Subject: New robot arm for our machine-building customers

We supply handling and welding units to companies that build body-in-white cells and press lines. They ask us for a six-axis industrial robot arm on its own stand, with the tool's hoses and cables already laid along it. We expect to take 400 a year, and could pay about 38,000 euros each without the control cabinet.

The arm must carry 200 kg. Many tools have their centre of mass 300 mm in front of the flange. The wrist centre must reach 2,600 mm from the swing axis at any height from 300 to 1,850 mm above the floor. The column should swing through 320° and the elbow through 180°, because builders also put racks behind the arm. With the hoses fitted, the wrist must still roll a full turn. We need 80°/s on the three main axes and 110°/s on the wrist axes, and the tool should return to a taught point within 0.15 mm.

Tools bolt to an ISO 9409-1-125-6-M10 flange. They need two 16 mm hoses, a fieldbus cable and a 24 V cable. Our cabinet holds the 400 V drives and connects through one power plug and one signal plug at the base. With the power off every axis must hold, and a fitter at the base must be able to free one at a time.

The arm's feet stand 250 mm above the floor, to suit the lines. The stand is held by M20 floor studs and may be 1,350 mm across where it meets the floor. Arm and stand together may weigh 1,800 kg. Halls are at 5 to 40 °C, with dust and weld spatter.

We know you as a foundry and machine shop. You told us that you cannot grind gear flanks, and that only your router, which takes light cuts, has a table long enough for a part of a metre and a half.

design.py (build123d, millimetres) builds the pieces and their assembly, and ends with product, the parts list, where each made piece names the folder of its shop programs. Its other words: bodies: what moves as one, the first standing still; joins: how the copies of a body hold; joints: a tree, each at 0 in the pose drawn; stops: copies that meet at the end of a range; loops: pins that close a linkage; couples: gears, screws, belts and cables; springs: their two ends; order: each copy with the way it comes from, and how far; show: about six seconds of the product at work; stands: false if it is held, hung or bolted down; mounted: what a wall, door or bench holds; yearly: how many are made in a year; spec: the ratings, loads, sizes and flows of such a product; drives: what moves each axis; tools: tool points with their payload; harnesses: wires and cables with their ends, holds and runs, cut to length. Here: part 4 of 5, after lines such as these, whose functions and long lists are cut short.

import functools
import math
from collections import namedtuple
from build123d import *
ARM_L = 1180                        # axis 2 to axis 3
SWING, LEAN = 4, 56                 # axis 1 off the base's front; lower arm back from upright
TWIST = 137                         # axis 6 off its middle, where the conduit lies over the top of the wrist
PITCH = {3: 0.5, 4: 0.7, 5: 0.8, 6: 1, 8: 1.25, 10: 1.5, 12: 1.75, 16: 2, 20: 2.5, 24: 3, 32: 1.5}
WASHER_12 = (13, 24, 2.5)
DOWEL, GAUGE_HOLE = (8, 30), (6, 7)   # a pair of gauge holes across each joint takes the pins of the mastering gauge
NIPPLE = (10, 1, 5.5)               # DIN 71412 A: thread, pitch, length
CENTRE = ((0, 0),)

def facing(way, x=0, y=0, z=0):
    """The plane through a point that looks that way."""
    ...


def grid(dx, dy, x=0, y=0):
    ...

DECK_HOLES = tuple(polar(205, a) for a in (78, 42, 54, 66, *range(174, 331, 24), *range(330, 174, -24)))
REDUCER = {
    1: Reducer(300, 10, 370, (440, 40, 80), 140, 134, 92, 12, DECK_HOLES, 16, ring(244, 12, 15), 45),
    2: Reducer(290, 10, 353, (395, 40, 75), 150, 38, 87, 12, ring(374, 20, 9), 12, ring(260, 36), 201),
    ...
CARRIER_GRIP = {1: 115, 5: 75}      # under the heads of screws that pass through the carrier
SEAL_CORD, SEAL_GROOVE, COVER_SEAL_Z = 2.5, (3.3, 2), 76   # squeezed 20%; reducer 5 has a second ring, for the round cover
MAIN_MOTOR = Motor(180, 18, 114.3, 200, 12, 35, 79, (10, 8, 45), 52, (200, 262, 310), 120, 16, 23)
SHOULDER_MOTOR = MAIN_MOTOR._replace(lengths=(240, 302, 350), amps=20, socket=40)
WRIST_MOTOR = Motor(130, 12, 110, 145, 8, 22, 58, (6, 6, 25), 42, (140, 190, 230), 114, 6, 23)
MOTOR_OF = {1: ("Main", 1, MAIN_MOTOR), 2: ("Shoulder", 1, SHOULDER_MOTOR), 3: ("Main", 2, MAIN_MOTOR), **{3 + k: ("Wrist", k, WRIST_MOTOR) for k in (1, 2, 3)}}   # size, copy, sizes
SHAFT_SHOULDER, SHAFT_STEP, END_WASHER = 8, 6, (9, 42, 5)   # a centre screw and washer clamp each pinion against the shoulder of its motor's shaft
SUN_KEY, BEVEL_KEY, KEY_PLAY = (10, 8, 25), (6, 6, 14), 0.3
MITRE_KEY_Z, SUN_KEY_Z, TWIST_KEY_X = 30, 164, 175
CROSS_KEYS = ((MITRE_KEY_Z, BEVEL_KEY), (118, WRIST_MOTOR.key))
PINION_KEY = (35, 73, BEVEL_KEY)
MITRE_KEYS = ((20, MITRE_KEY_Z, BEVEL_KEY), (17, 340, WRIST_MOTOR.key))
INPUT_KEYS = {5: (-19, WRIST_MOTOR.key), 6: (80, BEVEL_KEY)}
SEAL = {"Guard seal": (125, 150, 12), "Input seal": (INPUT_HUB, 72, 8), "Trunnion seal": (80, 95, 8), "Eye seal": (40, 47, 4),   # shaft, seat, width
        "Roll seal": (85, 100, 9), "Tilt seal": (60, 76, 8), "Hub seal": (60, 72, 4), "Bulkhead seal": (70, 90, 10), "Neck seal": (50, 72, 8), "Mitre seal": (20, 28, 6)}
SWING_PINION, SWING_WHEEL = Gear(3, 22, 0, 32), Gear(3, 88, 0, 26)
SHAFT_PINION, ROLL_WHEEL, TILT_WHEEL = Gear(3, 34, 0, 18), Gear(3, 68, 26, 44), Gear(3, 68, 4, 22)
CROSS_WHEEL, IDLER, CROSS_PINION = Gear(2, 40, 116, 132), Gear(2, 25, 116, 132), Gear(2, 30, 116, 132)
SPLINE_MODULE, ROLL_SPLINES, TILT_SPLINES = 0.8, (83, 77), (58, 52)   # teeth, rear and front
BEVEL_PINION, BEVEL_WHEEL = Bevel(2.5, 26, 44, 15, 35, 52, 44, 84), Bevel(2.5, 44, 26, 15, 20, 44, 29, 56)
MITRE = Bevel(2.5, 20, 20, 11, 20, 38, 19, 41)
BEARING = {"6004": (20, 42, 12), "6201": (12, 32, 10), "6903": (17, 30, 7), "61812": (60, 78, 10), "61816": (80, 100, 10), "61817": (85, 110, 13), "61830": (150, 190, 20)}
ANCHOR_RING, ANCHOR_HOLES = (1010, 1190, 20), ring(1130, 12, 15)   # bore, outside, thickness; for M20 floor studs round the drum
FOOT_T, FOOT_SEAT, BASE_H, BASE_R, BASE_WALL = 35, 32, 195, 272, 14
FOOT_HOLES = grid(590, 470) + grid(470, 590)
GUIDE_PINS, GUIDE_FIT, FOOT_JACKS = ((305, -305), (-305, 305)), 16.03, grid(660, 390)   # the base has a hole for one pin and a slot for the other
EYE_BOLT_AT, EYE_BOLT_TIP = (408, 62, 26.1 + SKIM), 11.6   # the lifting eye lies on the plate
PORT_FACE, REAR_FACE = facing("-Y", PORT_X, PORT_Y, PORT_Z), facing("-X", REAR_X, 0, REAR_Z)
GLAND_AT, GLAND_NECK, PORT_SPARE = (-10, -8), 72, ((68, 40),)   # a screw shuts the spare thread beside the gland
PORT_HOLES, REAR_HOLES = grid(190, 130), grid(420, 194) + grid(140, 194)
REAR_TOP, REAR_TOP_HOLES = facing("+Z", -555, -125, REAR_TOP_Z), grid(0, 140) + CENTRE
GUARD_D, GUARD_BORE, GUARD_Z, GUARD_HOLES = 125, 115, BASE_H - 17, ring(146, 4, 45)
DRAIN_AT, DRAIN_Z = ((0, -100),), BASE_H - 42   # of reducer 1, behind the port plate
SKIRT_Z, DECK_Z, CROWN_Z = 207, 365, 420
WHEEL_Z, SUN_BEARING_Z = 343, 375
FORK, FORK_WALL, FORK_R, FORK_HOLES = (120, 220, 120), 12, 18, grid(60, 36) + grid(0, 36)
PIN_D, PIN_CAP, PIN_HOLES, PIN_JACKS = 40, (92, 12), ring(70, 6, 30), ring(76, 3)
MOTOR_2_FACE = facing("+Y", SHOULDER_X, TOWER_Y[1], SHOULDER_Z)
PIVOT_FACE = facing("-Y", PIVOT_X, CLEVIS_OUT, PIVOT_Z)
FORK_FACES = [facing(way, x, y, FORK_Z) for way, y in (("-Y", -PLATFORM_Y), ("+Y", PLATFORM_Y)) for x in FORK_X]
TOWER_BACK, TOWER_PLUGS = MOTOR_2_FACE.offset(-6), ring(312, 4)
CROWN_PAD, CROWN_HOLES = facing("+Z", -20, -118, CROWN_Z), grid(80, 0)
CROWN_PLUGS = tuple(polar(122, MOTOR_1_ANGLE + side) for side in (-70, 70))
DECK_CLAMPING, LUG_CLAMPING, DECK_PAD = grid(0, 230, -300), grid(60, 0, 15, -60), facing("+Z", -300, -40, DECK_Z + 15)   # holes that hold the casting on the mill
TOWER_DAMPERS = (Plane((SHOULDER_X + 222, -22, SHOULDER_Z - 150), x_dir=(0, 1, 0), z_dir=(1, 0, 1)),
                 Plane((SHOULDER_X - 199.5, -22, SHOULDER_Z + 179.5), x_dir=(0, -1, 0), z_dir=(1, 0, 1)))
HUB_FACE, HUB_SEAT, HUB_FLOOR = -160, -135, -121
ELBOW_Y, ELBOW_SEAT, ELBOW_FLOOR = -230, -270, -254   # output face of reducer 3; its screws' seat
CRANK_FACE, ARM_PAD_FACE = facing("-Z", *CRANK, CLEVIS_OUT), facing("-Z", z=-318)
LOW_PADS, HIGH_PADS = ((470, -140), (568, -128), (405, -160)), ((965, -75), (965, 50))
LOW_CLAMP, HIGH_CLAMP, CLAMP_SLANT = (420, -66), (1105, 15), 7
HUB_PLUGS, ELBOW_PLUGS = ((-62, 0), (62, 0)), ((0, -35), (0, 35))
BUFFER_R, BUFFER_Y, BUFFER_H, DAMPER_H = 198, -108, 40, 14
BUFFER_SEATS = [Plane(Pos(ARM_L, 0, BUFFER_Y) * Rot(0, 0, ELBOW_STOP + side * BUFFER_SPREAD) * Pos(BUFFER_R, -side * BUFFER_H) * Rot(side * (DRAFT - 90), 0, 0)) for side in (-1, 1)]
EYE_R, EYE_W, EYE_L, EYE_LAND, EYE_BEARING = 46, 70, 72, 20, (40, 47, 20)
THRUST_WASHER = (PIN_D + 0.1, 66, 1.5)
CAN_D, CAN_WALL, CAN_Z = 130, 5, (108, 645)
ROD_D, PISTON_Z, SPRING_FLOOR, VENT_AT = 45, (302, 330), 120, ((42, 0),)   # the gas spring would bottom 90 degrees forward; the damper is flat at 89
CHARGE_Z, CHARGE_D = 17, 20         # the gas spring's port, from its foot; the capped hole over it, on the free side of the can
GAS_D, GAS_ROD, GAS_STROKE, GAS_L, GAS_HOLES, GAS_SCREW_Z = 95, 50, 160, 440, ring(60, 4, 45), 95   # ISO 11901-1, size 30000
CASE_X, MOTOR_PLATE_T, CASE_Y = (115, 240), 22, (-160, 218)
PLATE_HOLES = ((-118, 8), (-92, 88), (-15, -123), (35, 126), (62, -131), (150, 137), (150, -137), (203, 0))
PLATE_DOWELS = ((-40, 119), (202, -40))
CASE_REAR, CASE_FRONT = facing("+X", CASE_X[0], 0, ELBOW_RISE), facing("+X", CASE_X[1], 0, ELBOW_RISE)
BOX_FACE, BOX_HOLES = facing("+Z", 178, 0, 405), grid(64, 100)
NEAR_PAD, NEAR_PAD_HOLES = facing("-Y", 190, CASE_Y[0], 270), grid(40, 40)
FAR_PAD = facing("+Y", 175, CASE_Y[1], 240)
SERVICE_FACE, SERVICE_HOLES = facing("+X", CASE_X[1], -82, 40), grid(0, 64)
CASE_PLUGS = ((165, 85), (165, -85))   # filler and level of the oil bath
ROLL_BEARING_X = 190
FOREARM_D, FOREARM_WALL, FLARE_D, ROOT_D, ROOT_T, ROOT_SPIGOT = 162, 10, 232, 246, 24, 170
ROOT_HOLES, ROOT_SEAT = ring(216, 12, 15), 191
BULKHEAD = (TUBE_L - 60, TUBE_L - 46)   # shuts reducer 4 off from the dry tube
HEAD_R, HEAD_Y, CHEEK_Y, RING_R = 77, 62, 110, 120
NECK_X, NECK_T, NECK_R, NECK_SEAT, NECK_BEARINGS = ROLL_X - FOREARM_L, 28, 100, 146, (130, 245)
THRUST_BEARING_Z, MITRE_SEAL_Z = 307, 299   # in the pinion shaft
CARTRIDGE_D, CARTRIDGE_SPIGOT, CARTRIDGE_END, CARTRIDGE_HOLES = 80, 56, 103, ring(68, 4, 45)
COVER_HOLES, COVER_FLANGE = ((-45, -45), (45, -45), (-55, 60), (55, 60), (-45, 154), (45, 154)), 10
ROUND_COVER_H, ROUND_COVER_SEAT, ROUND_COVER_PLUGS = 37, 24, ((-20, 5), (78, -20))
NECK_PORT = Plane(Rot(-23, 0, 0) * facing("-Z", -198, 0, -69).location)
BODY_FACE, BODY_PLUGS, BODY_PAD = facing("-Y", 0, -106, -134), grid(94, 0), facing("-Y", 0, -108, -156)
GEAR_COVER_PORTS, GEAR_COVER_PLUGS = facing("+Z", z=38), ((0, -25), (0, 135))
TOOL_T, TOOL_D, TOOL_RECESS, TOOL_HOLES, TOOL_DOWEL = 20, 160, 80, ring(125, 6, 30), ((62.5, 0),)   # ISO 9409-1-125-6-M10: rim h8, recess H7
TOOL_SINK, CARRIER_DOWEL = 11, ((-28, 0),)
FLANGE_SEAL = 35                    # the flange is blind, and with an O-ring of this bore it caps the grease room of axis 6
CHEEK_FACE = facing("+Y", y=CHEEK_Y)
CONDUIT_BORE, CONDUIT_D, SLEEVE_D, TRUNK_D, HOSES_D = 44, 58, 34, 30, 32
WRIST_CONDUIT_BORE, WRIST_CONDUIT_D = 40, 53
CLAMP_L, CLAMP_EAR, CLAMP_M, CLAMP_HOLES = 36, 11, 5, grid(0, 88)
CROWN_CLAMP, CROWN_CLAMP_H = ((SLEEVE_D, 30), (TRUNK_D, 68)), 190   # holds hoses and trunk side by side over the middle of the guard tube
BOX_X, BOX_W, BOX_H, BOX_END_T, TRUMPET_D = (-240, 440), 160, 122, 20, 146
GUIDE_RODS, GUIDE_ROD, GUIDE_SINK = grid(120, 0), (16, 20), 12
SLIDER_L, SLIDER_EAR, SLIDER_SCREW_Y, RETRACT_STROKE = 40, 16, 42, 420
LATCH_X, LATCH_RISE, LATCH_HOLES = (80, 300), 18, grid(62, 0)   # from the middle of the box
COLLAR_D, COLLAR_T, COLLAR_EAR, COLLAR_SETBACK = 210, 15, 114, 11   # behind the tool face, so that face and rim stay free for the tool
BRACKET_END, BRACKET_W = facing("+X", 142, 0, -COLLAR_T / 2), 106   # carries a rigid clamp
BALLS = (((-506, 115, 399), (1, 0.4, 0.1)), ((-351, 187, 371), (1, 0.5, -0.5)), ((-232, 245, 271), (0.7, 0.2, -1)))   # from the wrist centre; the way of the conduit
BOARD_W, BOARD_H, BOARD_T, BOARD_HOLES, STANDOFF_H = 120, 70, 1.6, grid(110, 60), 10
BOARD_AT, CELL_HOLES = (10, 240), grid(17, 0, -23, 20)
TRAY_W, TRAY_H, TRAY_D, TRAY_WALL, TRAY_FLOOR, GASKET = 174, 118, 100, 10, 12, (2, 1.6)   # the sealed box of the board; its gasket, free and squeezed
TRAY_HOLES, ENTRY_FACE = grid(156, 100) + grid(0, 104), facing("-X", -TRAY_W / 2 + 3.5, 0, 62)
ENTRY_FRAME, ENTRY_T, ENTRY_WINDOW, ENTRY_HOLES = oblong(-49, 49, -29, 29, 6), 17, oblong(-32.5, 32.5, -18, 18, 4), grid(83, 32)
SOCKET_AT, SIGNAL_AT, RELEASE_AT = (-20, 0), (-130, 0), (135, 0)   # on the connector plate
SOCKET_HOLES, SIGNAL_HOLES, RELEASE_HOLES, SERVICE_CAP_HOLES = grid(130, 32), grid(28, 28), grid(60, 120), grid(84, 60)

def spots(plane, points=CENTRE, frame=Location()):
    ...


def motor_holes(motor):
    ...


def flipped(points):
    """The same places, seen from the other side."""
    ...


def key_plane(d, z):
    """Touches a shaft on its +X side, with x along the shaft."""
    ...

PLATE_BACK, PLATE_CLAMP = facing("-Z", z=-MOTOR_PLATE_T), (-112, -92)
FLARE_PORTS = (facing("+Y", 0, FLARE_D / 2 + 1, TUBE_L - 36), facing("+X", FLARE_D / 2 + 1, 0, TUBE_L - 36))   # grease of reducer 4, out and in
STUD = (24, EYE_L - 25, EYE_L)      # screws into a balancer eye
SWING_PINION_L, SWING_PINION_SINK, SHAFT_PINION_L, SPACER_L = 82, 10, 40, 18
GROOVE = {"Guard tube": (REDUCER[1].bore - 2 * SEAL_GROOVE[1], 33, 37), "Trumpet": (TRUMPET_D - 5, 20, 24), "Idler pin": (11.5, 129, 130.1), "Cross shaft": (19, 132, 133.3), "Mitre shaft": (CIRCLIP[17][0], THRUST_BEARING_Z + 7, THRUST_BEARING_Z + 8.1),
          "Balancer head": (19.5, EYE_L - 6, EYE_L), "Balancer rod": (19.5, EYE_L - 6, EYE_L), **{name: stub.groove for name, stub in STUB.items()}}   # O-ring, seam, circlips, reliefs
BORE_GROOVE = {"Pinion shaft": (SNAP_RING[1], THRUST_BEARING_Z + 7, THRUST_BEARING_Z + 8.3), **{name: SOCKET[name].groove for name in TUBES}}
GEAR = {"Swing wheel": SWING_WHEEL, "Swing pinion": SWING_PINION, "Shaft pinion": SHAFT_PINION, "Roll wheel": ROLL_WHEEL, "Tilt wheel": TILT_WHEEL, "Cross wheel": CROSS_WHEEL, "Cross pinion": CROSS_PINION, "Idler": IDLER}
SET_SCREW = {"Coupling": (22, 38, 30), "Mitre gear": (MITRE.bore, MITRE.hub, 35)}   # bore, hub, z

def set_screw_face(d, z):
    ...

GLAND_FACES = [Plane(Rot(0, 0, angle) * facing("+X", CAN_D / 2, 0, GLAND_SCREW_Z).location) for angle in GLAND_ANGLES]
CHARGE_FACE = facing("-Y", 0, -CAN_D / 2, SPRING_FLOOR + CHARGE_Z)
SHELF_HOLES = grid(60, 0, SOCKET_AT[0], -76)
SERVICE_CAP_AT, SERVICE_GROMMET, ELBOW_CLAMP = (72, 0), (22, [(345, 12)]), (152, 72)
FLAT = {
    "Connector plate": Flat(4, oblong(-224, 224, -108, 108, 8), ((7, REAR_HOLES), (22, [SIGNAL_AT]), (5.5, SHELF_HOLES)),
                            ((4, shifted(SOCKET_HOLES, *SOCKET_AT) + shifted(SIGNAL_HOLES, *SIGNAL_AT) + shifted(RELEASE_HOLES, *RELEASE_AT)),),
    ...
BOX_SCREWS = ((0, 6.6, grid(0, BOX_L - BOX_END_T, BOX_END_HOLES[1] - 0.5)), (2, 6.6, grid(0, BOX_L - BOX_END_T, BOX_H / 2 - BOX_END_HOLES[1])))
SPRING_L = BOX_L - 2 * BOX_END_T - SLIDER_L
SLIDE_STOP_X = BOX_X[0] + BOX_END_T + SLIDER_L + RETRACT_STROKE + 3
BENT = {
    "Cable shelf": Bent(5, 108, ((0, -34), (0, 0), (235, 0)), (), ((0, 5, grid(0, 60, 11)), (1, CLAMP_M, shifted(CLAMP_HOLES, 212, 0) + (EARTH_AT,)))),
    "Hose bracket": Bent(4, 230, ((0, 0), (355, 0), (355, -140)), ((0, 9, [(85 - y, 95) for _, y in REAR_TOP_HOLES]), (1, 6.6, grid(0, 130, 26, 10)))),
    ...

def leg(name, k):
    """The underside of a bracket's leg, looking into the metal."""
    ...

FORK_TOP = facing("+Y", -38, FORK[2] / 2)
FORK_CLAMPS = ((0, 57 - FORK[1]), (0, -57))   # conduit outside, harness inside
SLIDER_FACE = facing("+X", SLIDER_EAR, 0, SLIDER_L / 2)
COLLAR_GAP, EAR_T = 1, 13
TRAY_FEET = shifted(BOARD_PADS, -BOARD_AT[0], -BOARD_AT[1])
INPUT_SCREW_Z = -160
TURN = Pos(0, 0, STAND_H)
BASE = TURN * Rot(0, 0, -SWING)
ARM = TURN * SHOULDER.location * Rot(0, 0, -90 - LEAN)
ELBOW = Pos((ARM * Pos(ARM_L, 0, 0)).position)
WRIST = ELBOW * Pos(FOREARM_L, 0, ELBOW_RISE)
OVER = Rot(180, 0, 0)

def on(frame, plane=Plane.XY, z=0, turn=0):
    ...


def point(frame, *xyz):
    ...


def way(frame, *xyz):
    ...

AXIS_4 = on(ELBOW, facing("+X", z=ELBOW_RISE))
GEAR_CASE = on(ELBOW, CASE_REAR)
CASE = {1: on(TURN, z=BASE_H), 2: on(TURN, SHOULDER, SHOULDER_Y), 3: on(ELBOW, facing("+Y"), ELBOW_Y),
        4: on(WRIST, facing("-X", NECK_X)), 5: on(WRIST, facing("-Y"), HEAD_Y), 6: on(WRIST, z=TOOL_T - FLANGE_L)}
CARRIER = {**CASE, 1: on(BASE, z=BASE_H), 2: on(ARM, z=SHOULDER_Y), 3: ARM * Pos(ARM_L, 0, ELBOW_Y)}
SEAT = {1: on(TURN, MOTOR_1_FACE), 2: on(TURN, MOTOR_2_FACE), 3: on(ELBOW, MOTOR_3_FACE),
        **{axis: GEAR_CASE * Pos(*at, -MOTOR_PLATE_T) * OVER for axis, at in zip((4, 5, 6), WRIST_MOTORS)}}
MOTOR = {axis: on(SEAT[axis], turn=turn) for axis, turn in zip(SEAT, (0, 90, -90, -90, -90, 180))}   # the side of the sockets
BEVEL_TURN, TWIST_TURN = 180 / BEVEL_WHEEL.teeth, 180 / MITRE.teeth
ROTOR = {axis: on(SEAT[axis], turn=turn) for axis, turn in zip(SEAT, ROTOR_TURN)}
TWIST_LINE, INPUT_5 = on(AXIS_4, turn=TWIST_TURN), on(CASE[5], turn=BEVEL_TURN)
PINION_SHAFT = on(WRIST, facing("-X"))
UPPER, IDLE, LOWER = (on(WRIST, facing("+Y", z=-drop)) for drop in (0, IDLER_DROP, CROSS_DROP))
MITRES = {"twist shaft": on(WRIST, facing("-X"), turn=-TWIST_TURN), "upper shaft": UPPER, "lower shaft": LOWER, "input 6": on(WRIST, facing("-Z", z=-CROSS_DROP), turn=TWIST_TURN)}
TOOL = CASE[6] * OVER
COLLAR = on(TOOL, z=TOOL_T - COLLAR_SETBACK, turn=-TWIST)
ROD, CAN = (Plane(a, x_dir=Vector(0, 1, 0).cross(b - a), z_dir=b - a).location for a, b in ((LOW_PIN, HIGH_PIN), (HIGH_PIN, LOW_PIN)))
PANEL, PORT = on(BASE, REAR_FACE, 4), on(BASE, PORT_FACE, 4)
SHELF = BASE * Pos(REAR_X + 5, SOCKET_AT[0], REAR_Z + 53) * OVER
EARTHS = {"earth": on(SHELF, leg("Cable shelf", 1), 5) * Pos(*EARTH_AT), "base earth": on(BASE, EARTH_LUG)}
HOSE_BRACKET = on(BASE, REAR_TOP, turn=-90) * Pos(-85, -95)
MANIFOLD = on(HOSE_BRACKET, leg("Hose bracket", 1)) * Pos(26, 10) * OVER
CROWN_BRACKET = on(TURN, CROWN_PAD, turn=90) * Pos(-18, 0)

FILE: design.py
FORKS = [on(TURN, plane, turn=180 * (plane.origin.Y > 0)) for plane in FORK_FACES]
TRAY = on(TURN, MOTOR_2_FACE) * Pos(*BOARD_AT)
BOARD = on(TRAY, z=TRAY_FLOOR + STANDOFF_H)
BOX = ELBOW * Pos(sum(BOX_X) / 2, 0, BOX_FACE.origin.Z) * Rot(0, 0, 90)
BOX_HALVES = (BOX, on(BOX, z=BOX_H) * OVER)
BOX_ENDS = [on(ELBOW, facing(out, x, 0, BOX_FACE.origin.Z + BOX_H / 2)) for out, x in zip(("-X", "+X"), BOX_X)]
SLIDER = on(ELBOW, facing("+X", BOX_X[0] + BOX_END_T, 0, BOX_FACE.origin.Z + BOX_H / 2))
CLAMP = {   # piece, body, place
    "shelf": ("Trunk clamp", "base", on(SHELF, leg("Cable shelf", 1), 5) * Pos(212, 0)),
    "crown": ("Crown clamp", "turntable", on(CROWN_BRACKET, leg("Crown bracket", 1)) * Pos(CROWN_CLAMP_H, 0) * OVER),
    "fork": ("Harness clamp", "turntable", on(FORKS[0], FORK_TOP) * Pos(*FORK_CLAMPS[1])),
    "elbow": ("Harness clamp", "elbow", on(GEAR_CASE, PLATE_BACK) * Pos(*PLATE_CLAMP)),
    "low": ("Twin clamp", "lower arm", on(ARM, ARM_PAD_FACE, 5) * Pos(*LOW_CLAMP) * Rot(0, 0, CLAMP_SLANT)),
    "high": ("Twin clamp", "lower arm", on(ARM, ARM_PAD_FACE, 5) * Pos(*HIGH_CLAMP) * Rot(0, 0, CLAMP_SLANT)),
    "dress deck": ("Conduit clamp", "turntable", on(TURN, DECK_PAD)),
    "dress fork": ("Conduit clamp", "turntable", on(FORKS[0], FORK_TOP) * Pos(*FORK_CLAMPS[0])),
    "dress elbow": ("Conduit clamp", "elbow", on(ELBOW, NEAR_PAD, 6) * Pos(*ELBOW_CLAMP)),
    "dress far": ("Wrist conduit clamp", "elbow", on(ELBOW, FAR_PAD)),
    "dress tool": ("Wrist conduit clamp", "flange", on(COLLAR, BRACKET_END, turn=90)),
}

# ---------------------------------------------------------------- where each copy sits
FITTED = {}     # piece: [(body, place)]
SCREWED = {}    # what they fasten: (copies, the way out, length)


def fit(piece, body, *places):
    """Gives a body copies of a piece, and returns their names."""
    known = FITTED.setdefault(piece, [])
    known += [(body, place) for place in places]
    return [f"{piece}-{k + 1}" for k in range(len(known) - len(places), len(known))]


def screws(use, body, m, length, frames, points=CENTRE, kind="Screw"):
    frames = frames if isinstance(frames, list) else [frames]
    SCREWED[use] = fit(f"{kind} M{m}x{length}", body, *(frame * Pos(*p) for frame in frames for p in points)), way(frames[0]), length


def bearing(code, inner, outer, place):
    fit(f"Bearing {code} inner", inner, place)
    fit(f"Bearing {code} outer", outer, place)


def key(size, body, shaft, d, z):
    fit("Key {}x{}x{}".format(*size), body, on(shaft, key_plane(d, z)))


def keyed_hub(piece, body, place):
    bore, _, z = SET_SCREW[piece]
    fit(piece, body, place)
    fit("Set screw", body, on(place, set_screw_face(bore + 16, z)))


def end_screw(axis, z, length):
    """The washer that bears on a pinion at z along the rotor, and its screw in the shaft's centre thread."""
    face = on(ROTOR[axis], z=z) * OVER
    fit("End washer", f"rotor {axis}", face)
    screws(f"pinion {axis}", f"rotor {axis}", 8, length, on(face, z=END_WASHER[2]))


def plugs(use, body, *places):
    SCREWED[use + " plugs"] = fit("Port plug", body, *places), way(places[0]), 10


PAINTED = "Painted screw"
CASE_ON = {1: "turntable", 2: "turntable", 3: "elbow", 4: "elbow", 5: "tilt", 6: "tilt"}
CARRIER_ON = {1: "base", 2: "lower arm", 3: "lower arm", 4: "wrist", 5: "wrist", 6: "flange"}
for axis, reducer in REDUCER.items():
    (size, _, motor), link = MOTOR_OF[axis], "turntable" if axis < 3 else "elbow"
    fit(f"Reducer {axis} case", CASE_ON[axis], CASE[axis])
    fit(f"Reducer {axis} carrier", CARRIER_ON[axis], CARRIER[axis])
    fit(f"Reducer {axis} O-ring", CASE_ON[axis], on(CASE[axis], z=reducer.seal))
    for piece in ("stator", "brake", "encoder"):
        fit(f"{size} motor {piece}", link, MOTOR[axis])
    fit(f"Motor O-ring {motor.seal}", link, on(MOTOR[axis], z=SEAL_GROOVE[1] - SEAL_CORD / 2))
    fit(f"{size} motor rotor", f"rotor {axis}", ROTOR[axis])
    key(motor.key, f"rotor {axis}", ROTOR[axis], motor.shaft, -motor.key_at)
    screws(f"motor {axis}", link, motor.m, (35, 35, 40, 25, 25, 25)[axis - 1], on(MOTOR[axis], z=motor.flange), motor_holes(motor))
for name, (piece, link, place) in CLAMP.items():
    CLAMP[name] = fit(piece, link, place)[0], link, place
    screws(name + " clamp", link, CLAMP_M, 20 if name in ("fork", "elbow", "dress deck", "dress fork", "dress far", "dress tool") else 16, on(place, z=CLAMP_EAR), CLAMP_HOLES)

# stand and base
for piece in ("Anchor ring", "Stand drum"):
    fit(piece, "base", Pos(0, 0, ANCHOR_RING[2]))
fit("Floor plate", "base", BASE)
fit("Guide pin", "base", *spots(Plane.XY.offset(-25), GUIDE_PINS, BASE))

fit("Base", "base", BASE)
plugs("drain", "base", *spots(facing("-Z", z=DRAIN_Z), flipped(DRAIN_AT), BASE))
fit("Foot washer", "base", *spots(Plane.XY.offset(FOOT_SEAT), FOOT_HOLES, BASE))
screws("feet", "base", 24, 70, on(BASE, z=FOOT_SEAT + 4), FOOT_HOLES)
fit("Eye bolt", "base", BASE * Pos(*EYE_BOLT_AT) * Rot(0, 0, 145) * Rot(90 + EYE_BOLT_TIP, 0, 0))
fit("Connector plate", "base", on(BASE, REAR_FACE))
screws("connector plate", "base", 6, 16, PANEL, REAR_HOLES)
for piece, at, holes in (("Power socket", SOCKET_AT, SOCKET_HOLES), ("Signal socket", SIGNAL_AT, SIGNAL_HOLES), ("Brake release", RELEASE_AT, RELEASE_HOLES)):
    fit(piece, "base", PANEL * Pos(*at))
    screws(piece, "base", 4, 10, PANEL * Pos(*at, 4), holes)
fit("Cable shelf", "base", SHELF)
screws("shelf", "base", 5, 10, PANEL, SHELF_HOLES)
fit("Earth stud", "base", *EARTHS.values())
fit("Port plate", "base", on(BASE, PORT_FACE))
screws("port plate", "base", 6, 16, PORT, PORT_HOLES)
screws("spare thread", "base", 5, 10, PORT, PORT_SPARE)
fit("Hose gland", "base", PORT * Pos(*GLAND_AT))
fit("Gland clip", "base", PORT * Pos(*GLAND_AT, 18))
fit("Hose bracket", "base", HOSE_BRACKET)
screws("hose bracket", "base", 8, 16, on(BASE, REAR_TOP, 4), REAR_TOP_HOLES)
fit("Manifold", "base", MANIFOLD)
screws("manifold", "base", 6, 20, on(MANIFOLD * OVER, z=4), grid(0, 130))
fit("Guard tube", "base", on(BASE, z=GUARD_Z))
fit("Guard O-ring", "base", on(BASE, z=GUARD_Z + sum(GROOVE["Guard tube"][1:]) / 2))
screws("guard tube", "base", 6, 20, on(BASE, z=GUARD_Z + 8), GUARD_HOLES)
screws("carrier 1", "base", 16, 140, on(CARRIER[1], z=CARRIER_GRIP[1]), REDUCER[1].out_holes)

# axis 1 and turntable
fit("Centre gear", "centre gear", CASE[1])
key(SUN_KEY, "centre gear", CASE[1], 150, SUN_KEY_Z)
fit("Swing wheel", "centre gear", on(TURN, z=WHEEL_Z))
bearing("61830", "centre gear", "turntable", on(TURN, z=SUN_BEARING_Z))
fit("Swing pinion", "rotor 1", on(ROTOR[1], z=-SHAFT_SHOULDER - SWING_PINION_L))
end_screw(1, SWING_PINION_SINK - SHAFT_SHOULDER - SWING_PINION_L, 25)
fit("Turntable", "turntable", TURN)
screws("turntable", "turntable", 12, 110, on(TURN, z=DECK_Z), DECK_HOLES, PAINTED)
fit("Guard seal", "turntable", on(TURN, z=SUN_BEARING_Z + 22))
fit("Input seal", "turntable", on(SEAT[2], z=-22))
plugs("crown", "turntable", *spots(facing("+Z", z=CROWN_Z - 2), CROWN_PLUGS, TURN))
plugs("tower", "turntable", *spots(TOWER_BACK, TOWER_PLUGS, TURN))
fit("Damper", "turntable", *(on(TURN, plane) for plane in TOWER_DAMPERS))
fit("Fork bracket", "turntable", *FORKS)
fit("Fork washer", "turntable", *(spot for place in FORKS for spot in spots(Plane.XY.offset(FORK_WALL), FORK_HOLES, place)))
screws("near forks", "turntable", 12, 30, [on(place, z=FORK_WALL + WASHER_12[2]) for place in FORKS[:2]], FORK_HOLES)
screws("far forks", "turntable", 12, 30, [on(place, z=FORK_WALL + WASHER_12[2]) for place in FORKS[2:]], FORK_HOLES)
fit("Crown bracket", "turntable", CROWN_BRACKET)
screws("crown bracket", "turntable", 8, 20, on(TURN, CROWN_PAD, 5), CROWN_HOLES)
fit("Board tray", "turntable", TRAY)
screws("board tray", "turntable", 8, 25, on(TRAY, z=TRAY_FLOOR), TRAY_FEET)
fit("Cable entry frame", "turntable", on(TRAY, ENTRY_FACE))
screws("entry frame", "turntable", 4, 20, on(TRAY, ENTRY_FACE, ENTRY_T - 2), ENTRY_HOLES)
fit("Standoff", "turntable", *spots(Plane.XY.offset(-STANDOFF_H), BOARD_HOLES, BOARD))
fit("Encoder board", "turntable", BOARD)
screws("board", "turntable", 3, 6, on(BOARD, z=BOARD_T), BOARD_HOLES)
fit("Board gasket", "turntable", on(TRAY, z=TRAY_D))
fit("Board cover", "turntable", on(TRAY, z=TRAY_D + GASKET[1]))
screws("board cover", "turntable", 4, 12, on(TRAY, z=TRAY_D + GASKET[1] + FLAT["Board cover"].t), TRAY_HOLES)

# axis 2, lower arm and balancer
for axis in (2, 3):
    fit(f"Input gear {axis}", f"rotor {axis}", ROTOR[axis])
    screws(f"input gear {axis}", f"rotor {axis}", 8, 100, on(ROTOR[axis], z=INPUT_SCREW_Z) * OVER)
for axis, length in ((2, 55), (3, 50), (4, 40), (6, 40)):
    screws(f"case {axis}", CASE_ON[axis], REDUCER[axis].case_m, length, on(CASE[axis], z=REDUCER[axis].flange[1]) * OVER, REDUCER[axis].case_holes, PAINTED if axis > 3 else "Screw")
fit("Lower arm", "lower arm", ARM)
fit("Elbow buffer", "lower arm", *(on(ARM, plane) for plane in BUFFER_SEATS))
screws("shoulder hub", "lower arm", 12, 60, on(ARM, facing("-Z", z=HUB_SEAT)), REDUCER[2].out_holes, PAINTED)
screws("elbow hub", "lower arm", 12, 60, on(ARM, facing("-Z", ARM_L, 0, ELBOW_SEAT)), REDUCER[3].out_holes, PAINTED)
plugs("hub", "lower arm", *spots(facing("-Z", z=HUB_FLOOR), HUB_PLUGS, ARM), *spots(facing("-Z", ARM_L, 0, ELBOW_FLOOR), ELBOW_PLUGS, ARM))
fit("Lower clamp plate", "lower arm", on(ARM, ARM_PAD_FACE))
fit("Upper clamp plate", "lower arm", on(ARM, ARM_PAD_FACE))
screws("clamp plates", "lower arm", 8, 20, on(ARM, ARM_PAD_FACE, 5), LOW_PADS + HIGH_PADS)
for link, face, end, frame in (("turntable", on(TURN, PIVOT_FACE), "rod", ROD), ("lower arm", on(ARM, CRANK_FACE), "can", CAN)):
    fit("Balancer pin", link, face)
    fit("Grease nipple", link, on(face, z=PIN_CAP[1]))
    screws(end + " pin", link, 6, 18, on(face, z=6), PIN_HOLES, PAINTED)
    fit("Balancer eye", end, frame)
    for piece, depth in (("Eye bearing", EYE_LAND / 2), ("Eye seal", EYE_W / 2 - 4.5), ("Thrust washer", EYE_W / 2)):
        fit(piece, end, *(on(frame, facing(side), depth) for side in ("-Y", "+Y")))
for piece in ("Balancer head", "Balancer can", "Balancer gland"):
    fit(piece, "can", CAN)
fit("Charging cap", "can", on(CAN, CHARGE_FACE))
fit("Rod bush", "can", on(CAN, z=CAN_Z[1] - 18))
for k, plane in enumerate(GLAND_FACES):
    screws(f"gland {k}", "can", 8, 20, on(CAN, plane))
fit("Balancer rod", "rod", ROD)
fit("Balancer piston", "rod", ROD)
fit("Gas spring tube", "can", on(CAN, z=SPRING_FLOOR))
fit("Gas spring rod", "rod", on(ROD, z=PISTON_Z[1]))
fit("Rod stud", "rod", on(ROD, z=PISTON_Z[1] + 10))
screws("gas spring", "can", 8, 35, on(CAN, facing("-Z", z=GAS_SCREW_Z)), GAS_HOLES)

# axis 3, elbow and forearm
fit("Elbow housing", "elbow", ELBOW)
fit("Input seal", "elbow", on(SEAT[3], z=-22))
plugs("gear case", "elbow", *spots(CASE_FRONT.offset(-3), CASE_PLUGS, ELBOW))
fit("Motor plate", "elbow", GEAR_CASE)
fit("Dowel", "elbow", *spots(Plane.XY.offset(-DOWEL[1] / 2), PLATE_DOWELS, GEAR_CASE))
screws("motor plate", "elbow", 8, 25, on(GEAR_CASE, PLATE_BACK, -11), flipped(PLATE_HOLES))
bearing("61817", "roll shaft", "elbow", on(AXIS_4, z=ROLL_BEARING_X))
fit("Roll wheel", "roll shaft", GEAR_CASE)
fit("Roll seal", "elbow", on(AXIS_4, z=ROLL_BEARING_X + 15))
fit("Tilt seal", "roll shaft", on(GEAR_CASE, z=ROLL_WHEEL.z0 + 12))
fit("Hub seal", "elbow", on(GEAR_CASE, z=-14.5))
fit("Roll tube", "roll shaft", AXIS_4)
fit("Input shaft 4", "roll shaft", CASE[4])
fit("Tilt wheel", "tilt wheel", GEAR_CASE)
bearing("61812", "tilt wheel", "roll shaft", on(GEAR_CASE, z=ROLL_WHEEL.z0))
bearing("61812", "tilt wheel", "elbow", on(GEAR_CASE, z=-10))
fit("Tilt tube", "tilt shaft", AXIS_4)
fit("Shaft pinion", "rotor 4", on(ROTOR[4], z=-MOTOR_PLATE_T - ROLL_WHEEL.z1))
fit("Shaft pinion", "rotor 5", on(ROTOR[5], z=-MOTOR_PLATE_T - TILT_WHEEL.z0) * OVER)
for axis in (4, 5):
    fit("Pinion spacer", f"rotor {axis}", on(ROTOR[axis], z=-SHAFT_SHOULDER) * OVER)
    end_screw(axis, -SHAFT_SHOULDER - SPACER_L - SHAFT_PINION_L, 30)
keyed_hub("Coupling", "rotor 6", on(TWIST_LINE, z=CASE_X[0] - MOTOR_PLATE_T + 8))
fit("Twist shaft", "twist shaft", TWIST_LINE)
key(WRIST_MOTOR.key, "twist shaft", TWIST_LINE, 20, TWIST_KEY_X)
fit("Forearm", "elbow", on(ELBOW, CASE_FRONT))
fit("Root washer", "elbow", *spots(CASE_FRONT.offset(ROOT_T), ROOT_HOLES, ELBOW))
screws("forearm", "elbow", 12, 50, on(ELBOW, CASE_FRONT, ROOT_T + WASHER_12[2]), ROOT_HOLES, PAINTED)
fit("Bulkhead seal", "elbow", on(ELBOW, CASE_FRONT, BULKHEAD[1] - SEAL["Bulkhead seal"][2]))
for k, plane in enumerate(FLARE_PORTS):
    plugs(f"flare {k}", "elbow", on(on(ELBOW, CASE_FRONT), plane))
fit("Service plate", "elbow", on(ELBOW, SERVICE_FACE))
screws("service plate", "elbow", 8, 20, on(ELBOW, SERVICE_FACE, 6), SERVICE_HOLES)
fit("Grommet", "elbow", *spots(SERVICE_FACE, SERVICE_GROMMET[1], ELBOW))
fit("Service cap", "elbow", on(ELBOW, SERVICE_FACE, 6) * Pos(*SERVICE_CAP_AT))
screws("service cap", "elbow", 4, 8, on(ELBOW, SERVICE_FACE, 10) * Pos(*SERVICE_CAP_AT), SERVICE_CAP_HOLES)
fit("Elbow clamp plate", "elbow", on(ELBOW, NEAR_PAD))
screws("elbow clamp plate", "elbow", 6, 16, on(ELBOW, NEAR_PAD, 6), NEAR_PAD_HOLES)
fit("Box tray", "elbow", BOX_HALVES[0])
fit("Box lid", "elbow", BOX_HALVES[1])
fit("Slide stop", "elbow", ELBOW * Pos(SLIDE_STOP_X, 0, BOX_FACE.origin.Z + 3) * Rot(0, 0, 180))
screws("box", "elbow", 8, 20, [on(ELBOW, BOX_FACE, 6 if x > 0 else 3) * Pos(x, y) for x, y in BOX_HOLES])
fit("Guide rod", "elbow", *spots(Plane.XY, GUIDE_RODS, SLIDER))
fit("Retract spring", "elbow", *spots(Plane.XY.offset(SLIDER_L), GUIDE_RODS, SLIDER))
for turn in (0, 180):
    fit("Slider half", "slider", on(SLIDER, turn=turn))
    screws(f"slider {turn}", "slider", 6, 30, on(on(SLIDER, turn=turn), SLIDER_FACE), [(SLIDER_SCREW_Y, 0)])
fit("Box end", "elbow", *BOX_ENDS)
fit("Trumpet", "elbow", *BOX_ENDS)
for half, place in zip(("tray", "lid"), BOX_HALVES):
    for k, _, holes in BOX_SCREWS:
        screws(f"{half} {k}", "elbow", 6, 20, on(place, leg("Box lid", k)) * OVER, holes)
LATCHES = spots(facing("-Y", sum(BOX_X) / 2, -BOX_W / 2, BOX_FACE.origin.Z + BOX_H / 2), [(x, LATCH_RISE) for x in LATCH_X], ELBOW)
fit("Lid latch", "elbow", *(on(place, turn=90) for place in LATCHES))
screws("latches", "elbow", 3, 8, [on(place, z=4, turn=90) for place in LATCHES], LATCH_HOLES)

# wrist
fit("Wrist housing", "wrist", WRIST)
screws("wrist housing", "wrist", 10, 45, on(WRIST, facing("+X", NECK_X + NECK_T)), REDUCER[4].out_holes, PAINTED)
plugs("neck", "wrist", on(WRIST, NECK_PORT))
fit("Pinion shaft", "tilt shaft", PINION_SHAFT)
fit("Bevel pinion", "tilt shaft", PINION_SHAFT)
key(BEVEL_KEY, "tilt shaft", PINION_SHAFT, *PINION_KEY[:2])
for seat in NECK_BEARINGS:
    bearing("61812", "tilt shaft", "wrist", on(PINION_SHAFT, z=seat))
fit("Needle bearing", "tilt shaft", on(PINION_SHAFT, z=44))
fit("Hub seal", "wrist", on(CASE[4], z=4))
fit("Neck seal", "wrist", on(CASE[4], z=-8))
fit("Mitre seal", "tilt shaft", on(PINION_SHAFT, z=MITRE_SEAL_Z))
fit("Mitre shaft", "twist shaft", MITRES["twist shaft"])
bearing("6903", "twist shaft", "tilt shaft", on(PINION_SHAFT, z=THRUST_BEARING_Z))
fit("Circlip 17", "twist shaft", on(PINION_SHAFT, z=GROOVE["Mitre shaft"][1] + 0.05))
fit("Snap ring", "tilt shaft", on(PINION_SHAFT, z=BORE_GROOVE["Pinion shaft"][1] + 0.05))
for link, place in MITRES.items():
    keyed_hub("Mitre gear", link, place)
    key(BEVEL_KEY, link, place, 20, MITRE_KEY_Z)
for link, shaft, gear, place in (("wrist", "upper shaft", "Cross wheel", UPPER), ("tilt", "lower shaft", "Cross pinion", LOWER)):
    fit("Cartridge", link, place)
    screws(shaft, link, 6, 55, on(place, z=CARTRIDGE_END), CARTRIDGE_HOLES)
    fit("Cross shaft", shaft, place)
    fit(gear, "cross wheel" if place is UPPER else shaft, place)
    key(WRIST_MOTOR.key, shaft, place, 20, CROSS_KEYS[1][0])
    fit("Circlip 20", shaft, on(place, z=GROOVE["Cross shaft"][1] + 0.05))
    for z in (MITRE.back, CARTRIDGE_END - 12):
        bearing("6004", shaft, link, on(place, z=z))
fit("Input shaft 5", "input 5", INPUT_5)
fit("Bevel wheel", "input 5", on(INPUT_5, z=-HEAD_Y))
key(INPUT_KEYS[5][1], "input 5", INPUT_5, 20, INPUT_KEYS[5][0])
key(WRIST_MOTOR.key, "twist shaft", MITRES["twist shaft"], *MITRE_KEYS[1][:2])
screws("carrier 5", "wrist", 8, 90, on(CASE[5], z=CARRIER_GRIP[5]), REDUCER[5].out_holes)
fit("Tilting body", "tilt", WRIST)
plugs("tilting body", "tilt", *spots(BODY_FACE, BODY_PLUGS, WRIST))
bearing("61816", "wrist", "tilt", on(UPPER, z=CARTRIDGE_END - 10))
fit("Trunnion snap ring", "tilt", on(UPPER, z=CARTRIDGE_END + 0.05))
fit("Trunnion seal", "tilt", on(UPPER, z=CHEEK_Y - 29))
fit("Idler pin", "tilt", IDLE)
fit("Idler", "idler", on(IDLE, turn=90))
bearing("6201", "tilt", "idler", on(IDLE, z=119))
fit("Circlip 12", "tilt", on(IDLE, z=GROOVE["Idler pin"][1] + 0.05))
fit("Reducer 5 O-ring", "tilt", on(CASE[5], z=COVER_SEAL_Z))
fit("Reducer 5 cap", "tilt", CASE[5])
ROUND_COVER = on(CASE[5], z=REDUCER[5].flange[2])
fit("Round cover", "tilt", ROUND_COVER)
screws("round cover", "tilt", 8, 60, on(ROUND_COVER, z=ROUND_COVER_SEAT), REDUCER[5].case_holes, PAINTED)
plugs("round cover", "tilt", *spots(Plane.XY.offset(ROUND_COVER_H), ROUND_COVER_PLUGS, ROUND_COVER))
fit("Gear cover", "tilt", on(WRIST, CHEEK_FACE))
screws("gear cover", "tilt", 6, 18, on(WRIST, CHEEK_FACE, COVER_FLANGE), COVER_HOLES, PAINTED)
plugs("gear cover", "tilt", *spots(GEAR_COVER_PORTS, GEAR_COVER_PLUGS, on(WRIST, CHEEK_FACE)))
fit("Input shaft 6", "input 6", on(CASE[6], turn=-TWIST_TURN))
fit("Dowel", "flange", *spots(Plane.XY.offset(-20), CARRIER_DOWEL, TOOL))
fit("Tool flange", "flange", TOOL)
fit("Flange O-ring", "flange", on(TOOL, z=SEAL_GROOVE[1] - SEAL_CORD / 2))
screws("tool flange", "flange", 10, 25, on(TOOL, z=TOOL_T - TOOL_SINK), REDUCER[6].out_holes)
for piece, turn in (("Flange bracket", 0), ("Collar half", 180)):
    fit(piece, "flange", on(COLLAR, turn=turn))
    screws(f"collar {turn}", "flange", 8, 25, on(on(COLLAR, turn=turn), facing("+X", COLLAR_GAP + EAR_T, COLLAR_EAR, -COLLAR_T / 2)))
PROTECTORS = [on(WRIST, Plane(at, z_dir=along)) for at, along in BALLS]
fit("Protector", "elbow", *PROTECTORS)


def placed(piece, shape):
    return [place * shape for _, place in FITTED[piece]]


# ---------------------------------------------------------------- pieces
ORANGE, BLACK = "#f56a1c paint", "#151517 paint"
IRON, CAST_ALLOY, ALLOY = "ductile iron", "aluminium A356", "aluminium 6061-T6"   # the castings of A356 are treated to T6
MILD, STRUCTURAL, C45, GEAR_STEEL = "mild steel S235", "structural steel S355", "steel C45", "case-hardening steel 16MnCr5"
MADE = (
    (IRON, ORANGE, "Base, Turntable, Lower arm, Wrist housing"),
    (CAST_ALLOY, ORANGE, "Elbow housing, Forearm, Tilting body, Round cover, Gear cover"),
    (ALLOY, ORANGE, "Motor plate"), (C45, ORANGE, "Balancer eye"), (GEAR_STEEL, ORANGE, "Balancer pin"),
    (MILD, "#665a30 paint", "Floor plate"), (MILD, "#8b8a84 paint", "Anchor ring, Stand drum"),
    (MILD, BLACK, ", ".join([*FLAT, *BENT, "Balancer can", "Balancer head", "Balancer gland"])), (STRUCTURAL, BLACK, "Fork bracket"),
    (ALLOY, BLACK, "Box end, Trumpet, Collar half, Flange bracket"), (CAST_ALLOY, BLACK, "Board tray"), ("rubber EPDM", "black rubber", "Board gasket"),
    ("acetal (POM)", "black plastic", "Slider half"), ("stainless steel 304", "stainless steel", "Guide rod"), ("spring steel", "zinc steel", "Retract spring"),
    (GEAR_STEEL, "steel", ", ".join([*GEAR, "Mitre shaft"])),
    (C45, "blackened steel", "Guard tube, Idler pin, Cross shaft, Cartridge, Pinion shaft, Coupling, Roll tube, Tilt tube, Twist shaft, Pinion spacer, End washer, Tool flange"),
    (C45, "chrome", "Balancer rod"), ("cast iron", "cast iron", "Balancer piston"), ("FR4", "green plastic", "Encoder board"),
)
PIECES = {name: {"folder": name.lower().replace(" ", "_"), "material": material, "finish": finish} for material, finish, names in MADE for name in names.split(", ")}


def buy(piece, name, finish="steel", material="steel", **more):
    PIECES[piece] = {"bought": name, "finish": finish, "material": material, **more}


def threads(m, z0, z1, points=CENTRE, male=False):
    return [{"male": male, "d": m, "pitch": PITCH[m], "from": [x, y, z0], "to": [x, y, z1]} for x, y in points]


REDUCER_NAME = {1: "hollow cycloidal reducer, 3900 N m", 2: "cycloidal reducer RV-700N class, 7000 N m", 3: "cycloidal reducer RV-500N class, 4900 N m",
                4: "hollow cycloidal reducer, 1300 N m", 5: "cycloidal reducer RV-125N class, 1225 N m", 6: "cycloidal reducer RV-80N class, 784 N m"}
for axis, reducer in REDUCER.items():
    name = f"{REDUCER_NAME[axis]}, ratio {reducer.ratio}, with main bearings and lip seal"
    buy(f"Reducer {axis} case", name, ORANGE if axis > 2 else "steel", threads=threads(12, reducer.flange[2], reducer.flange[1], DECK_HOLES) if axis == 1 else [])
    buy(f"Reducer {axis} carrier", name, threads=[] if axis in CARRIER_GRIP else threads(reducer.out_m, 0, 2.2 * reducer.out_m, reducer.out_holes))
    buy("Centre gear" if axis == 1 else f"Input gear {axis}" if axis < 4 else f"Input shaft {axis}", name)
    buy(f"Reducer {axis} O-ring", f"ORING {reducer.body - 2 * SEAL_GROOVE[1]}x{SEAL_CORD}", "black rubber", "rubber NBR")
PIECES["Reducer 5 cap"] = PIECES["Input shaft 5"]
for size, motor, rating, brake, grams in (("Main", MAIN_MOTOR, "5.5 kW 35 N m", 100, (15500, 7500, 4500, 500)), ("Shoulder", SHOULDER_MOTOR, "7 kW 44 N m", 100, (19000, 9500, 4500, 500)),
                                          ("Wrist", WRIST_MOTOR, "2.5 kW 12 N m", 30, (6200, 2800, 1900, 300))):
    name = f"AC servo motor {motor.square} frame 400 V {rating} {motor.amps} A, up to 3000 rpm, with 24 V brake of {brake} N m, and absolute encoder that also reads its thermistor"
    for piece, mass in zip(("stator", "rotor", "brake", "encoder"), grams):
        buy(f"{size} motor {piece}", name, "steel" if piece == "rotor" else BLACK, grams=mass)
    PIECES[f"{size} motor rotor"]["threads"] = threads(8, -motor.shaft_l, 22 - motor.shaft_l)
    buy(f"Motor O-ring {motor.seal}", f"ORING {motor.seal}x{SEAL_CORD}", "black rubber", "rubber NBR")
buy("Flange O-ring", f"ORING {FLANGE_SEAL}x{SEAL_CORD}", "black rubber", "rubber NBR")
buy("Guard O-ring", f"ORING {GROOVE['Guard tube'][0]}x{SEAL_CORD}", "black rubber", "rubber NBR")
for piece, finish, grams in (("Gas spring tube", "blackened steel", 7600), ("Gas spring rod", "chrome", 3000)):
    buy(piece, "nitrogen gas spring ISO 11901-1 size 30000, 50/95, stroke 160, length 440, charged to 150 bar, 29400 N", finish, grams=grams)
PIECES["Gas spring tube"]["threads"], PIECES["Gas spring rod"]["threads"] = threads(8, 0, 13, GAS_HOLES), threads(8, 0, 12)
buy("Charging cap", f"snap-in blanking plug for a {CHARGE_D} mm hole", "black plastic", "PA6")
buy("Rod stud", "ISO4026 M8x20", "blackened steel")
for code, sizes in BEARING.items():
    for half in ("inner", "outer"):
        buy(f"Bearing {code} {half}", f"BEARING {code}" if len(code) == 4 else "deep groove ball bearing {} {} x {} x {}".format(code, *sizes) + ", clearance C3" * (code == "61816"))
for piece in FITTED:
    if piece.startswith(("Screw", PAINTED)):
        PIECES[piece] = {"bought": "ISO4762 " + piece.split()[-1], "finish": ORANGE if piece.startswith(PAINTED) else "blackened steel"}
    if piece.startswith("Key"):
        buy(piece, "parallel key DIN6885 A " + piece.split()[-1].replace("x", " x "))
buy("Screw M24x70", "socket cap screw M24 x 70, class 8.8", "blackened steel", threads=threads(24, 0, -70, male=True))
for piece, gear in (("Bevel pinion", BEVEL_PINION), ("Bevel wheel", BEVEL_WHEEL), ("Mitre gear", MITRE)):
    buy(piece, f"hardened and lapped bevel gear, module {gear.module}, {gear.teeth} teeth")
PIECES["Mitre gear"]["threads"] = [{"male": False, "d": 6, "pitch": 1, **{end: [-d / 2, 0, SET_SCREW["Mitre gear"][2]] for end, d in (("from", MITRE.hub), ("to", MITRE.bore))}}]
for piece in ("Balancer eye", "Balancer head", "Balancer rod"):
    PIECES[piece]["threads"] = threads(*STUD, male=piece != "Balancer eye")
PIECES["Balancer rod"]["threads"] += threads(8, PISTON_Z[1], PISTON_Z[1] - 14)
for piece, sizes in SEAL.items():
    buy(piece, "radial lip seal {} x {} x {} NBR".format(*sizes), "black rubber", "rubber NBR")
for piece, what in (("Harness clamp", SLEEVE_D), ("Trunk clamp", TRUNK_D), ("Conduit clamp", CONDUIT_D), ("Wrist conduit clamp", WRIST_CONDUIT_D), ("Twin clamp", f"{SLEEVE_D} and {CONDUIT_D}"), ("Crown clamp", f"{SLEEVE_D} and {TRUNK_D}")):
    buy(piece, f"hinged conduit clamp, {what} mm", "black plastic", "PA6")
buy("Guide pin", "ISO2338 16x50")
buy("Foot washer", "ISO7089 M24", "blackened steel")
buy("Fork washer", "ISO7089 M12", "blackened steel")
buy("Root washer", "ISO7089 M12", ORANGE)   # 300 HV
buy("Dowel", "ISO2338 {}x{}".format(*DOWEL))
buy("Set screw", "ISO4026 M6x8", "blackened steel")
buy("Circlip 20", "shaft circlip DIN 471 20 x 1.2, groove 19 x 1.3", "blackened steel", "spring steel", flexible=True)
buy("Circlip 17", "shaft circlip DIN 471 17 x 1, groove 16.2 x 1.1", "blackened steel", "spring steel", flexible=True)
buy("Circlip 12", "shaft circlip DIN 471 12 x 1, groove 11.5 x 1.1", "blackened steel", "spring steel", flexible=True)
buy("Snap ring", "bore snap ring SB 30, a circlip without lugs, groove 30.8 x 1.3", "blackened steel", "spring steel", flexible=True)
buy("Trunnion snap ring", "bore snap ring SB 100, a circlip without lugs, groove 102 x 2.2", "blackened steel", "spring steel", flexible=True)
buy("Grease nipple", "grease nipple DIN 71412 A M10 x 1", "zinc steel", threads=[{"male": True, "d": NIPPLE[0], "pitch": NIPPLE[1], "from": [0, 0, 0], "to": [0, 0, -NIPPLE[2]]}])
buy("Thrust washer", "steel-backed PTFE thrust washer {} x {} x {}".format(*THRUST_WASHER), "bronze")
buy("Eye bolt", "eye bolt DIN580 M24, 1800 kg, steel C15E, zinc-plated", "zinc steel")
buy("Protector", f"two-piece clip-on ball protector for {WRIST_CONDUIT_D} mm conduit", "black plastic", "PA6")
buy("Lid latch", "small toggle latch for the lid of the dress box", "blackened steel", grams=45)
buy("Cable entry frame", "split cable entry frame for a size 10B cut-out, IP65, with gasket and slit grommets for six 6 mm cables and one of 16 mm", "black plastic", "PA6")
buy("Port plug", "collar plug M10 with bonded seal", ORANGE, threads=threads(10, 0, -8, male=True))
buy("Earth stud", "earth stud M5 with serrated collar, lock washer and terminal screw", "brass", "brass", threads=threads(5, 0, -5, male=True))
buy("Standoff", "male-female hexagon standoff M3 x 10 + 6", "brass", "brass", threads=threads(3, 0, -6, male=True) + threads(3, STANDOFF_H, STANDOFF_H - 7))
for piece, height, grams in (("Damper", DAMPER_H, 70), ("Elbow buffer", BUFFER_H, 135)):
    buy(piece, f"polyurethane stop buffer 52 x {height}, 90 Shore A, M10 stud", "black rubber", grams=grams, threads=threads(10, 0, -18, male=True))
buy("Eye bearing", "drawn cup needle bearing HK4020")
buy("Needle bearing", "drawn cup needle bearing HK2016")
buy("Rod bush", "wrapped composite bush 45 x 50 x 20", "bronze")
buy("Power socket", "heavy-duty modular panel connector size 24B, 500 V, 4 contacts of 70 A, 8 of 40 A and 28 of 16 A", "grey paint", "aluminium", grams=420)
buy("Signal socket", "M23 panel feed-through connector, 17 contacts", "nickel", "brass", grams=60)
buy("Brake release", "brake release unit 24 V, six push buttons sunk in guard wells, with charger and lithium iron phosphate battery of 25.6 V 0.6 Ah", "grey plastic", "ABS", grams=500)
buy("Service cap", "die-cast blanking cap for the tool services panel", "#b4b7bb paint", "aluminium", grams=200)
buy("Hose gland", "snap-in hose entry gland 63", "#c9b61e plastic", "PA6")
buy("Gland clip", "worm-drive hose clip DIN 3017, 60 to 80 x 12", "stainless steel", "stainless steel 304", flexible=True)
buy("Grommet", "rubber grommet for a 22 mm hole in 6 mm plate", "black rubber", "rubber EPDM", flexible=True)
buy("Manifold", "media coupling block, two 16 mm push-in ports and two M12 feed-throughs", BLACK, "aluminium", grams=900, threads=threads(6, 0, 19, grid(0, 130)))

# ---------------------------------------------------------------- bodies, joints and gearing
BODIES = {"base": []}
for piece, copies in FITTED.items():
    for k, (link, _) in enumerate(copies):
        BODIES.setdefault(link, []).append(f"{piece}-{k + 1}")


def hinge(name, parent, child, frame, limits=None, axis=None):
    return {"name": name, "type": "hinge", "on": parent, "moves": child, "at": point(frame), "axis": axis or way(frame), **({"range": limits} if limits else {})}


def geared(follows, drive, ratio, follower, driver, **more):
    return {"follows": follows, "drive": drive, "ratio": ratio, "between": [follower, driver], **more}


X, Y, Z, BACK, NEAR, DOWN = [1, 0, 0], [0, 1, 0], [0, 0, 1], [-1, 0, 0], [0, -1, 0], [0, 0, -1]
JOINTS = [
    hinge("axis 1", "base", "turntable", CASE[1], [-180 - SWING, 180 - SWING]),
    hinge("axis 2", "turntable", "lower arm", CASE[2], [LEAN - 60, LEAN + 85]),   # the controller keeps the wrist off the stand and the floor
    hinge("axis 3", "lower arm", "elbow", CASE[3], [-190, 12]),
    hinge("axis 4", "elbow", "wrist", CASE[4], [-200, 200], X),   # axes 4 and 6 as limited with the dress pack on
    hinge("axis 5", "wrist", "tilt", CASE[5], [-210, 30], Y),   # 20 degrees less while the conduit clamp faces the forearm
    hinge("axis 6", "tilt", "flange", CASE[6], [-200 - TWIST, 200 - TWIST]),
    hinge("centre gear", "turntable", "centre gear", on(TURN, z=SUN_BEARING_Z)),
    *(hinge(f"rotor {axis}", "turntable" if axis < 3 else "elbow", f"rotor {axis}", ROTOR[axis], axis=X if axis > 3 else None) for axis in ROTOR),
    hinge("roll shaft", "elbow", "roll shaft", on(AXIS_4, z=ROLL_BEARING_X)),
    hinge("tilt shaft", "wrist", "tilt shaft", on(PINION_SHAFT, z=NECK_BEARINGS[0]), axis=X),
    hinge("tilt wheel", "elbow", "tilt wheel", GEAR_CASE),
    hinge("twist shaft", "wrist", "twist shaft", on(PINION_SHAFT, z=BEVEL_PINION.front), axis=X),
    hinge("cross wheel", "tilt", "cross wheel", on(UPPER, z=CROSS_WHEEL.z0)),
    hinge("input 5", "wrist", "input 5", CASE[5], axis=Y),
    hinge("upper shaft", "wrist", "upper shaft", on(UPPER, z=HEAD_Y)),
    hinge("idler", "tilt", "idler", on(IDLE, z=IDLER.z0)),
    hinge("lower shaft", "tilt", "lower shaft", on(LOWER, z=HEAD_Y)),
    hinge("input 6", "tilt", "input 6", CASE[6]),
    hinge("balancer pivot", "turntable", "rod", ROD, axis=Y),
    {"name": "balancer stroke", "type": "slide", "on": "rod", "moves": "can", "at": point(CAN, 0, 0, CAN_Z[1]), "axis": way(ROD), "range": [-29, 112]},
    {"name": "retract", "type": "slide", "on": "elbow", "moves": "slider", "at": point(SLIDER, 0, 0, SLIDER_L / 2), "axis": X, "range": [0, RETRACT_STROKE]},
]
HOME = {f"axis {axis}": 0 for axis in REDUCER}
for joint in JOINTS[:len(HOME)]:   # the brakes hold the other axes
    joint["after"] = {name: 0 for name in HOME if name != joint["name"]}
for joint in JOINTS[3:len(HOME)]:   # the wrist draws conduit out of the box
    joint["after"]["retract"] = RETRACT_STROKE
STOPS = [{"joint": "retract", "at": at, "between": ["Slider half-1", stop]} for at, stop in ((0, "Box end-1"), (RETRACT_STROKE, "Slide stop-1"))]
SPRINGS = [{"copy": f"Retract spring-{k}", "from": ["slider", point(SLIDER, *at, SLIDER_L)], "to": ["elbow", point(SLIDER, *at, SLIDER_L + SPRING_L)]} for k, at in enumerate(GUIDE_RODS, 1)]
COUPLES = [
    geared("centre gear", "axis 1", REDUCER[1].ratio, "Centre gear-1", "Reducer 1 carrier-1", unit=True),
    geared("rotor 1", "centre gear", -SWING_WHEEL.teeth / SWING_PINION.teeth, "Swing pinion-1", "Swing wheel-1"),
    geared("rotor 2", "axis 2", REDUCER[2].ratio, "Input gear 2-1", "Reducer 2 carrier-1", unit=True),
    geared("rotor 3", "axis 3", -REDUCER[3].ratio, "Input gear 3-1", "Reducer 3 carrier-1", unit=True),
    geared("roll shaft", "axis 4", REDUCER[4].ratio, "Input shaft 4-1", "Reducer 4 carrier-1", unit=True),
    geared("rotor 4", "roll shaft", -ROLL_WHEEL.teeth / SHAFT_PINION.teeth, "Shaft pinion-1", "Roll wheel-1"),
    geared("input 5", "axis 5", 1 - REDUCER[5].ratio, "Input shaft 5-1", "Reducer 5 cap-1", unit=True),
    geared("tilt shaft", "input 5", -BEVEL_WHEEL.teeth / BEVEL_PINION.teeth, "Bevel pinion-1", "Bevel wheel-1"),
    geared("rotor 5", "tilt wheel", -TILT_WHEEL.teeth / SHAFT_PINION.teeth, "Shaft pinion-2", "Tilt wheel-1"),
    geared("input 6", "axis 6", REDUCER[6].ratio, "Input shaft 6-1", "Reducer 6 carrier-1", unit=True),
    geared("lower shaft", "input 6", 1, "Mitre gear-3", "Mitre gear-4"),
    geared("idler", "lower shaft", -CROSS_PINION.teeth / IDLER.teeth, "Idler-1", "Cross pinion-1"),
    geared("cross wheel", "idler", -IDLER.teeth / CROSS_WHEEL.teeth, "Cross wheel-1", "Idler-1"),
    geared("twist shaft", "upper shaft", 1, "Mitre gear-1", "Mitre gear-2"),
]
LOOPS = [{"between": pair, "at": at, "axis": axis} for pair, at, axis in (
    (["can", "lower arm"], point(CAN), Y),
    (["tilt wheel", "tilt shaft"], point(on(AXIS_4, key_plane(SPLINE_MODULE * TILT_SPLINES[0], CASE_X[0] + TILT_WHEEL.z1 / 2))), X),
    (["upper shaft", "cross wheel"], point(on(UPPER, key_plane(20, CROSS_KEYS[1][0]))), Y),
    (["rotor 6", "twist shaft"], point(on(TWIST_LINE, key_plane(20, TWIST_KEY_X))), X))]
SEATED = (   # bearing, copy, tight on its shaft, tight in its housing
    ("61830", 1, "Centre gear-1"), ("61817", 1, "Roll wheel-1", "Elbow housing-1"), ("61812", 1, "Tilt wheel-1", "Roll wheel-1"), ("61812", 2, "Tilt wheel-1", "Motor plate-1"),
    ("61812", 3, "Pinion shaft-1", "Wrist housing-1"), ("61812", 4, "Pinion shaft-1", "Wrist housing-1"), ("6903", 1, "Mitre shaft-1", "Pinion shaft-1"), ("61816", 1, "Cartridge-1", "Tilting body-1"),
    ("6201", 1, "Idler pin-1", "Idler-1"), *(("6004", k, f"Cross shaft-{(k + 1) // 2}", f"Cartridge-{(k + 1) // 2}") for k in (1, 2, 3, 4)))
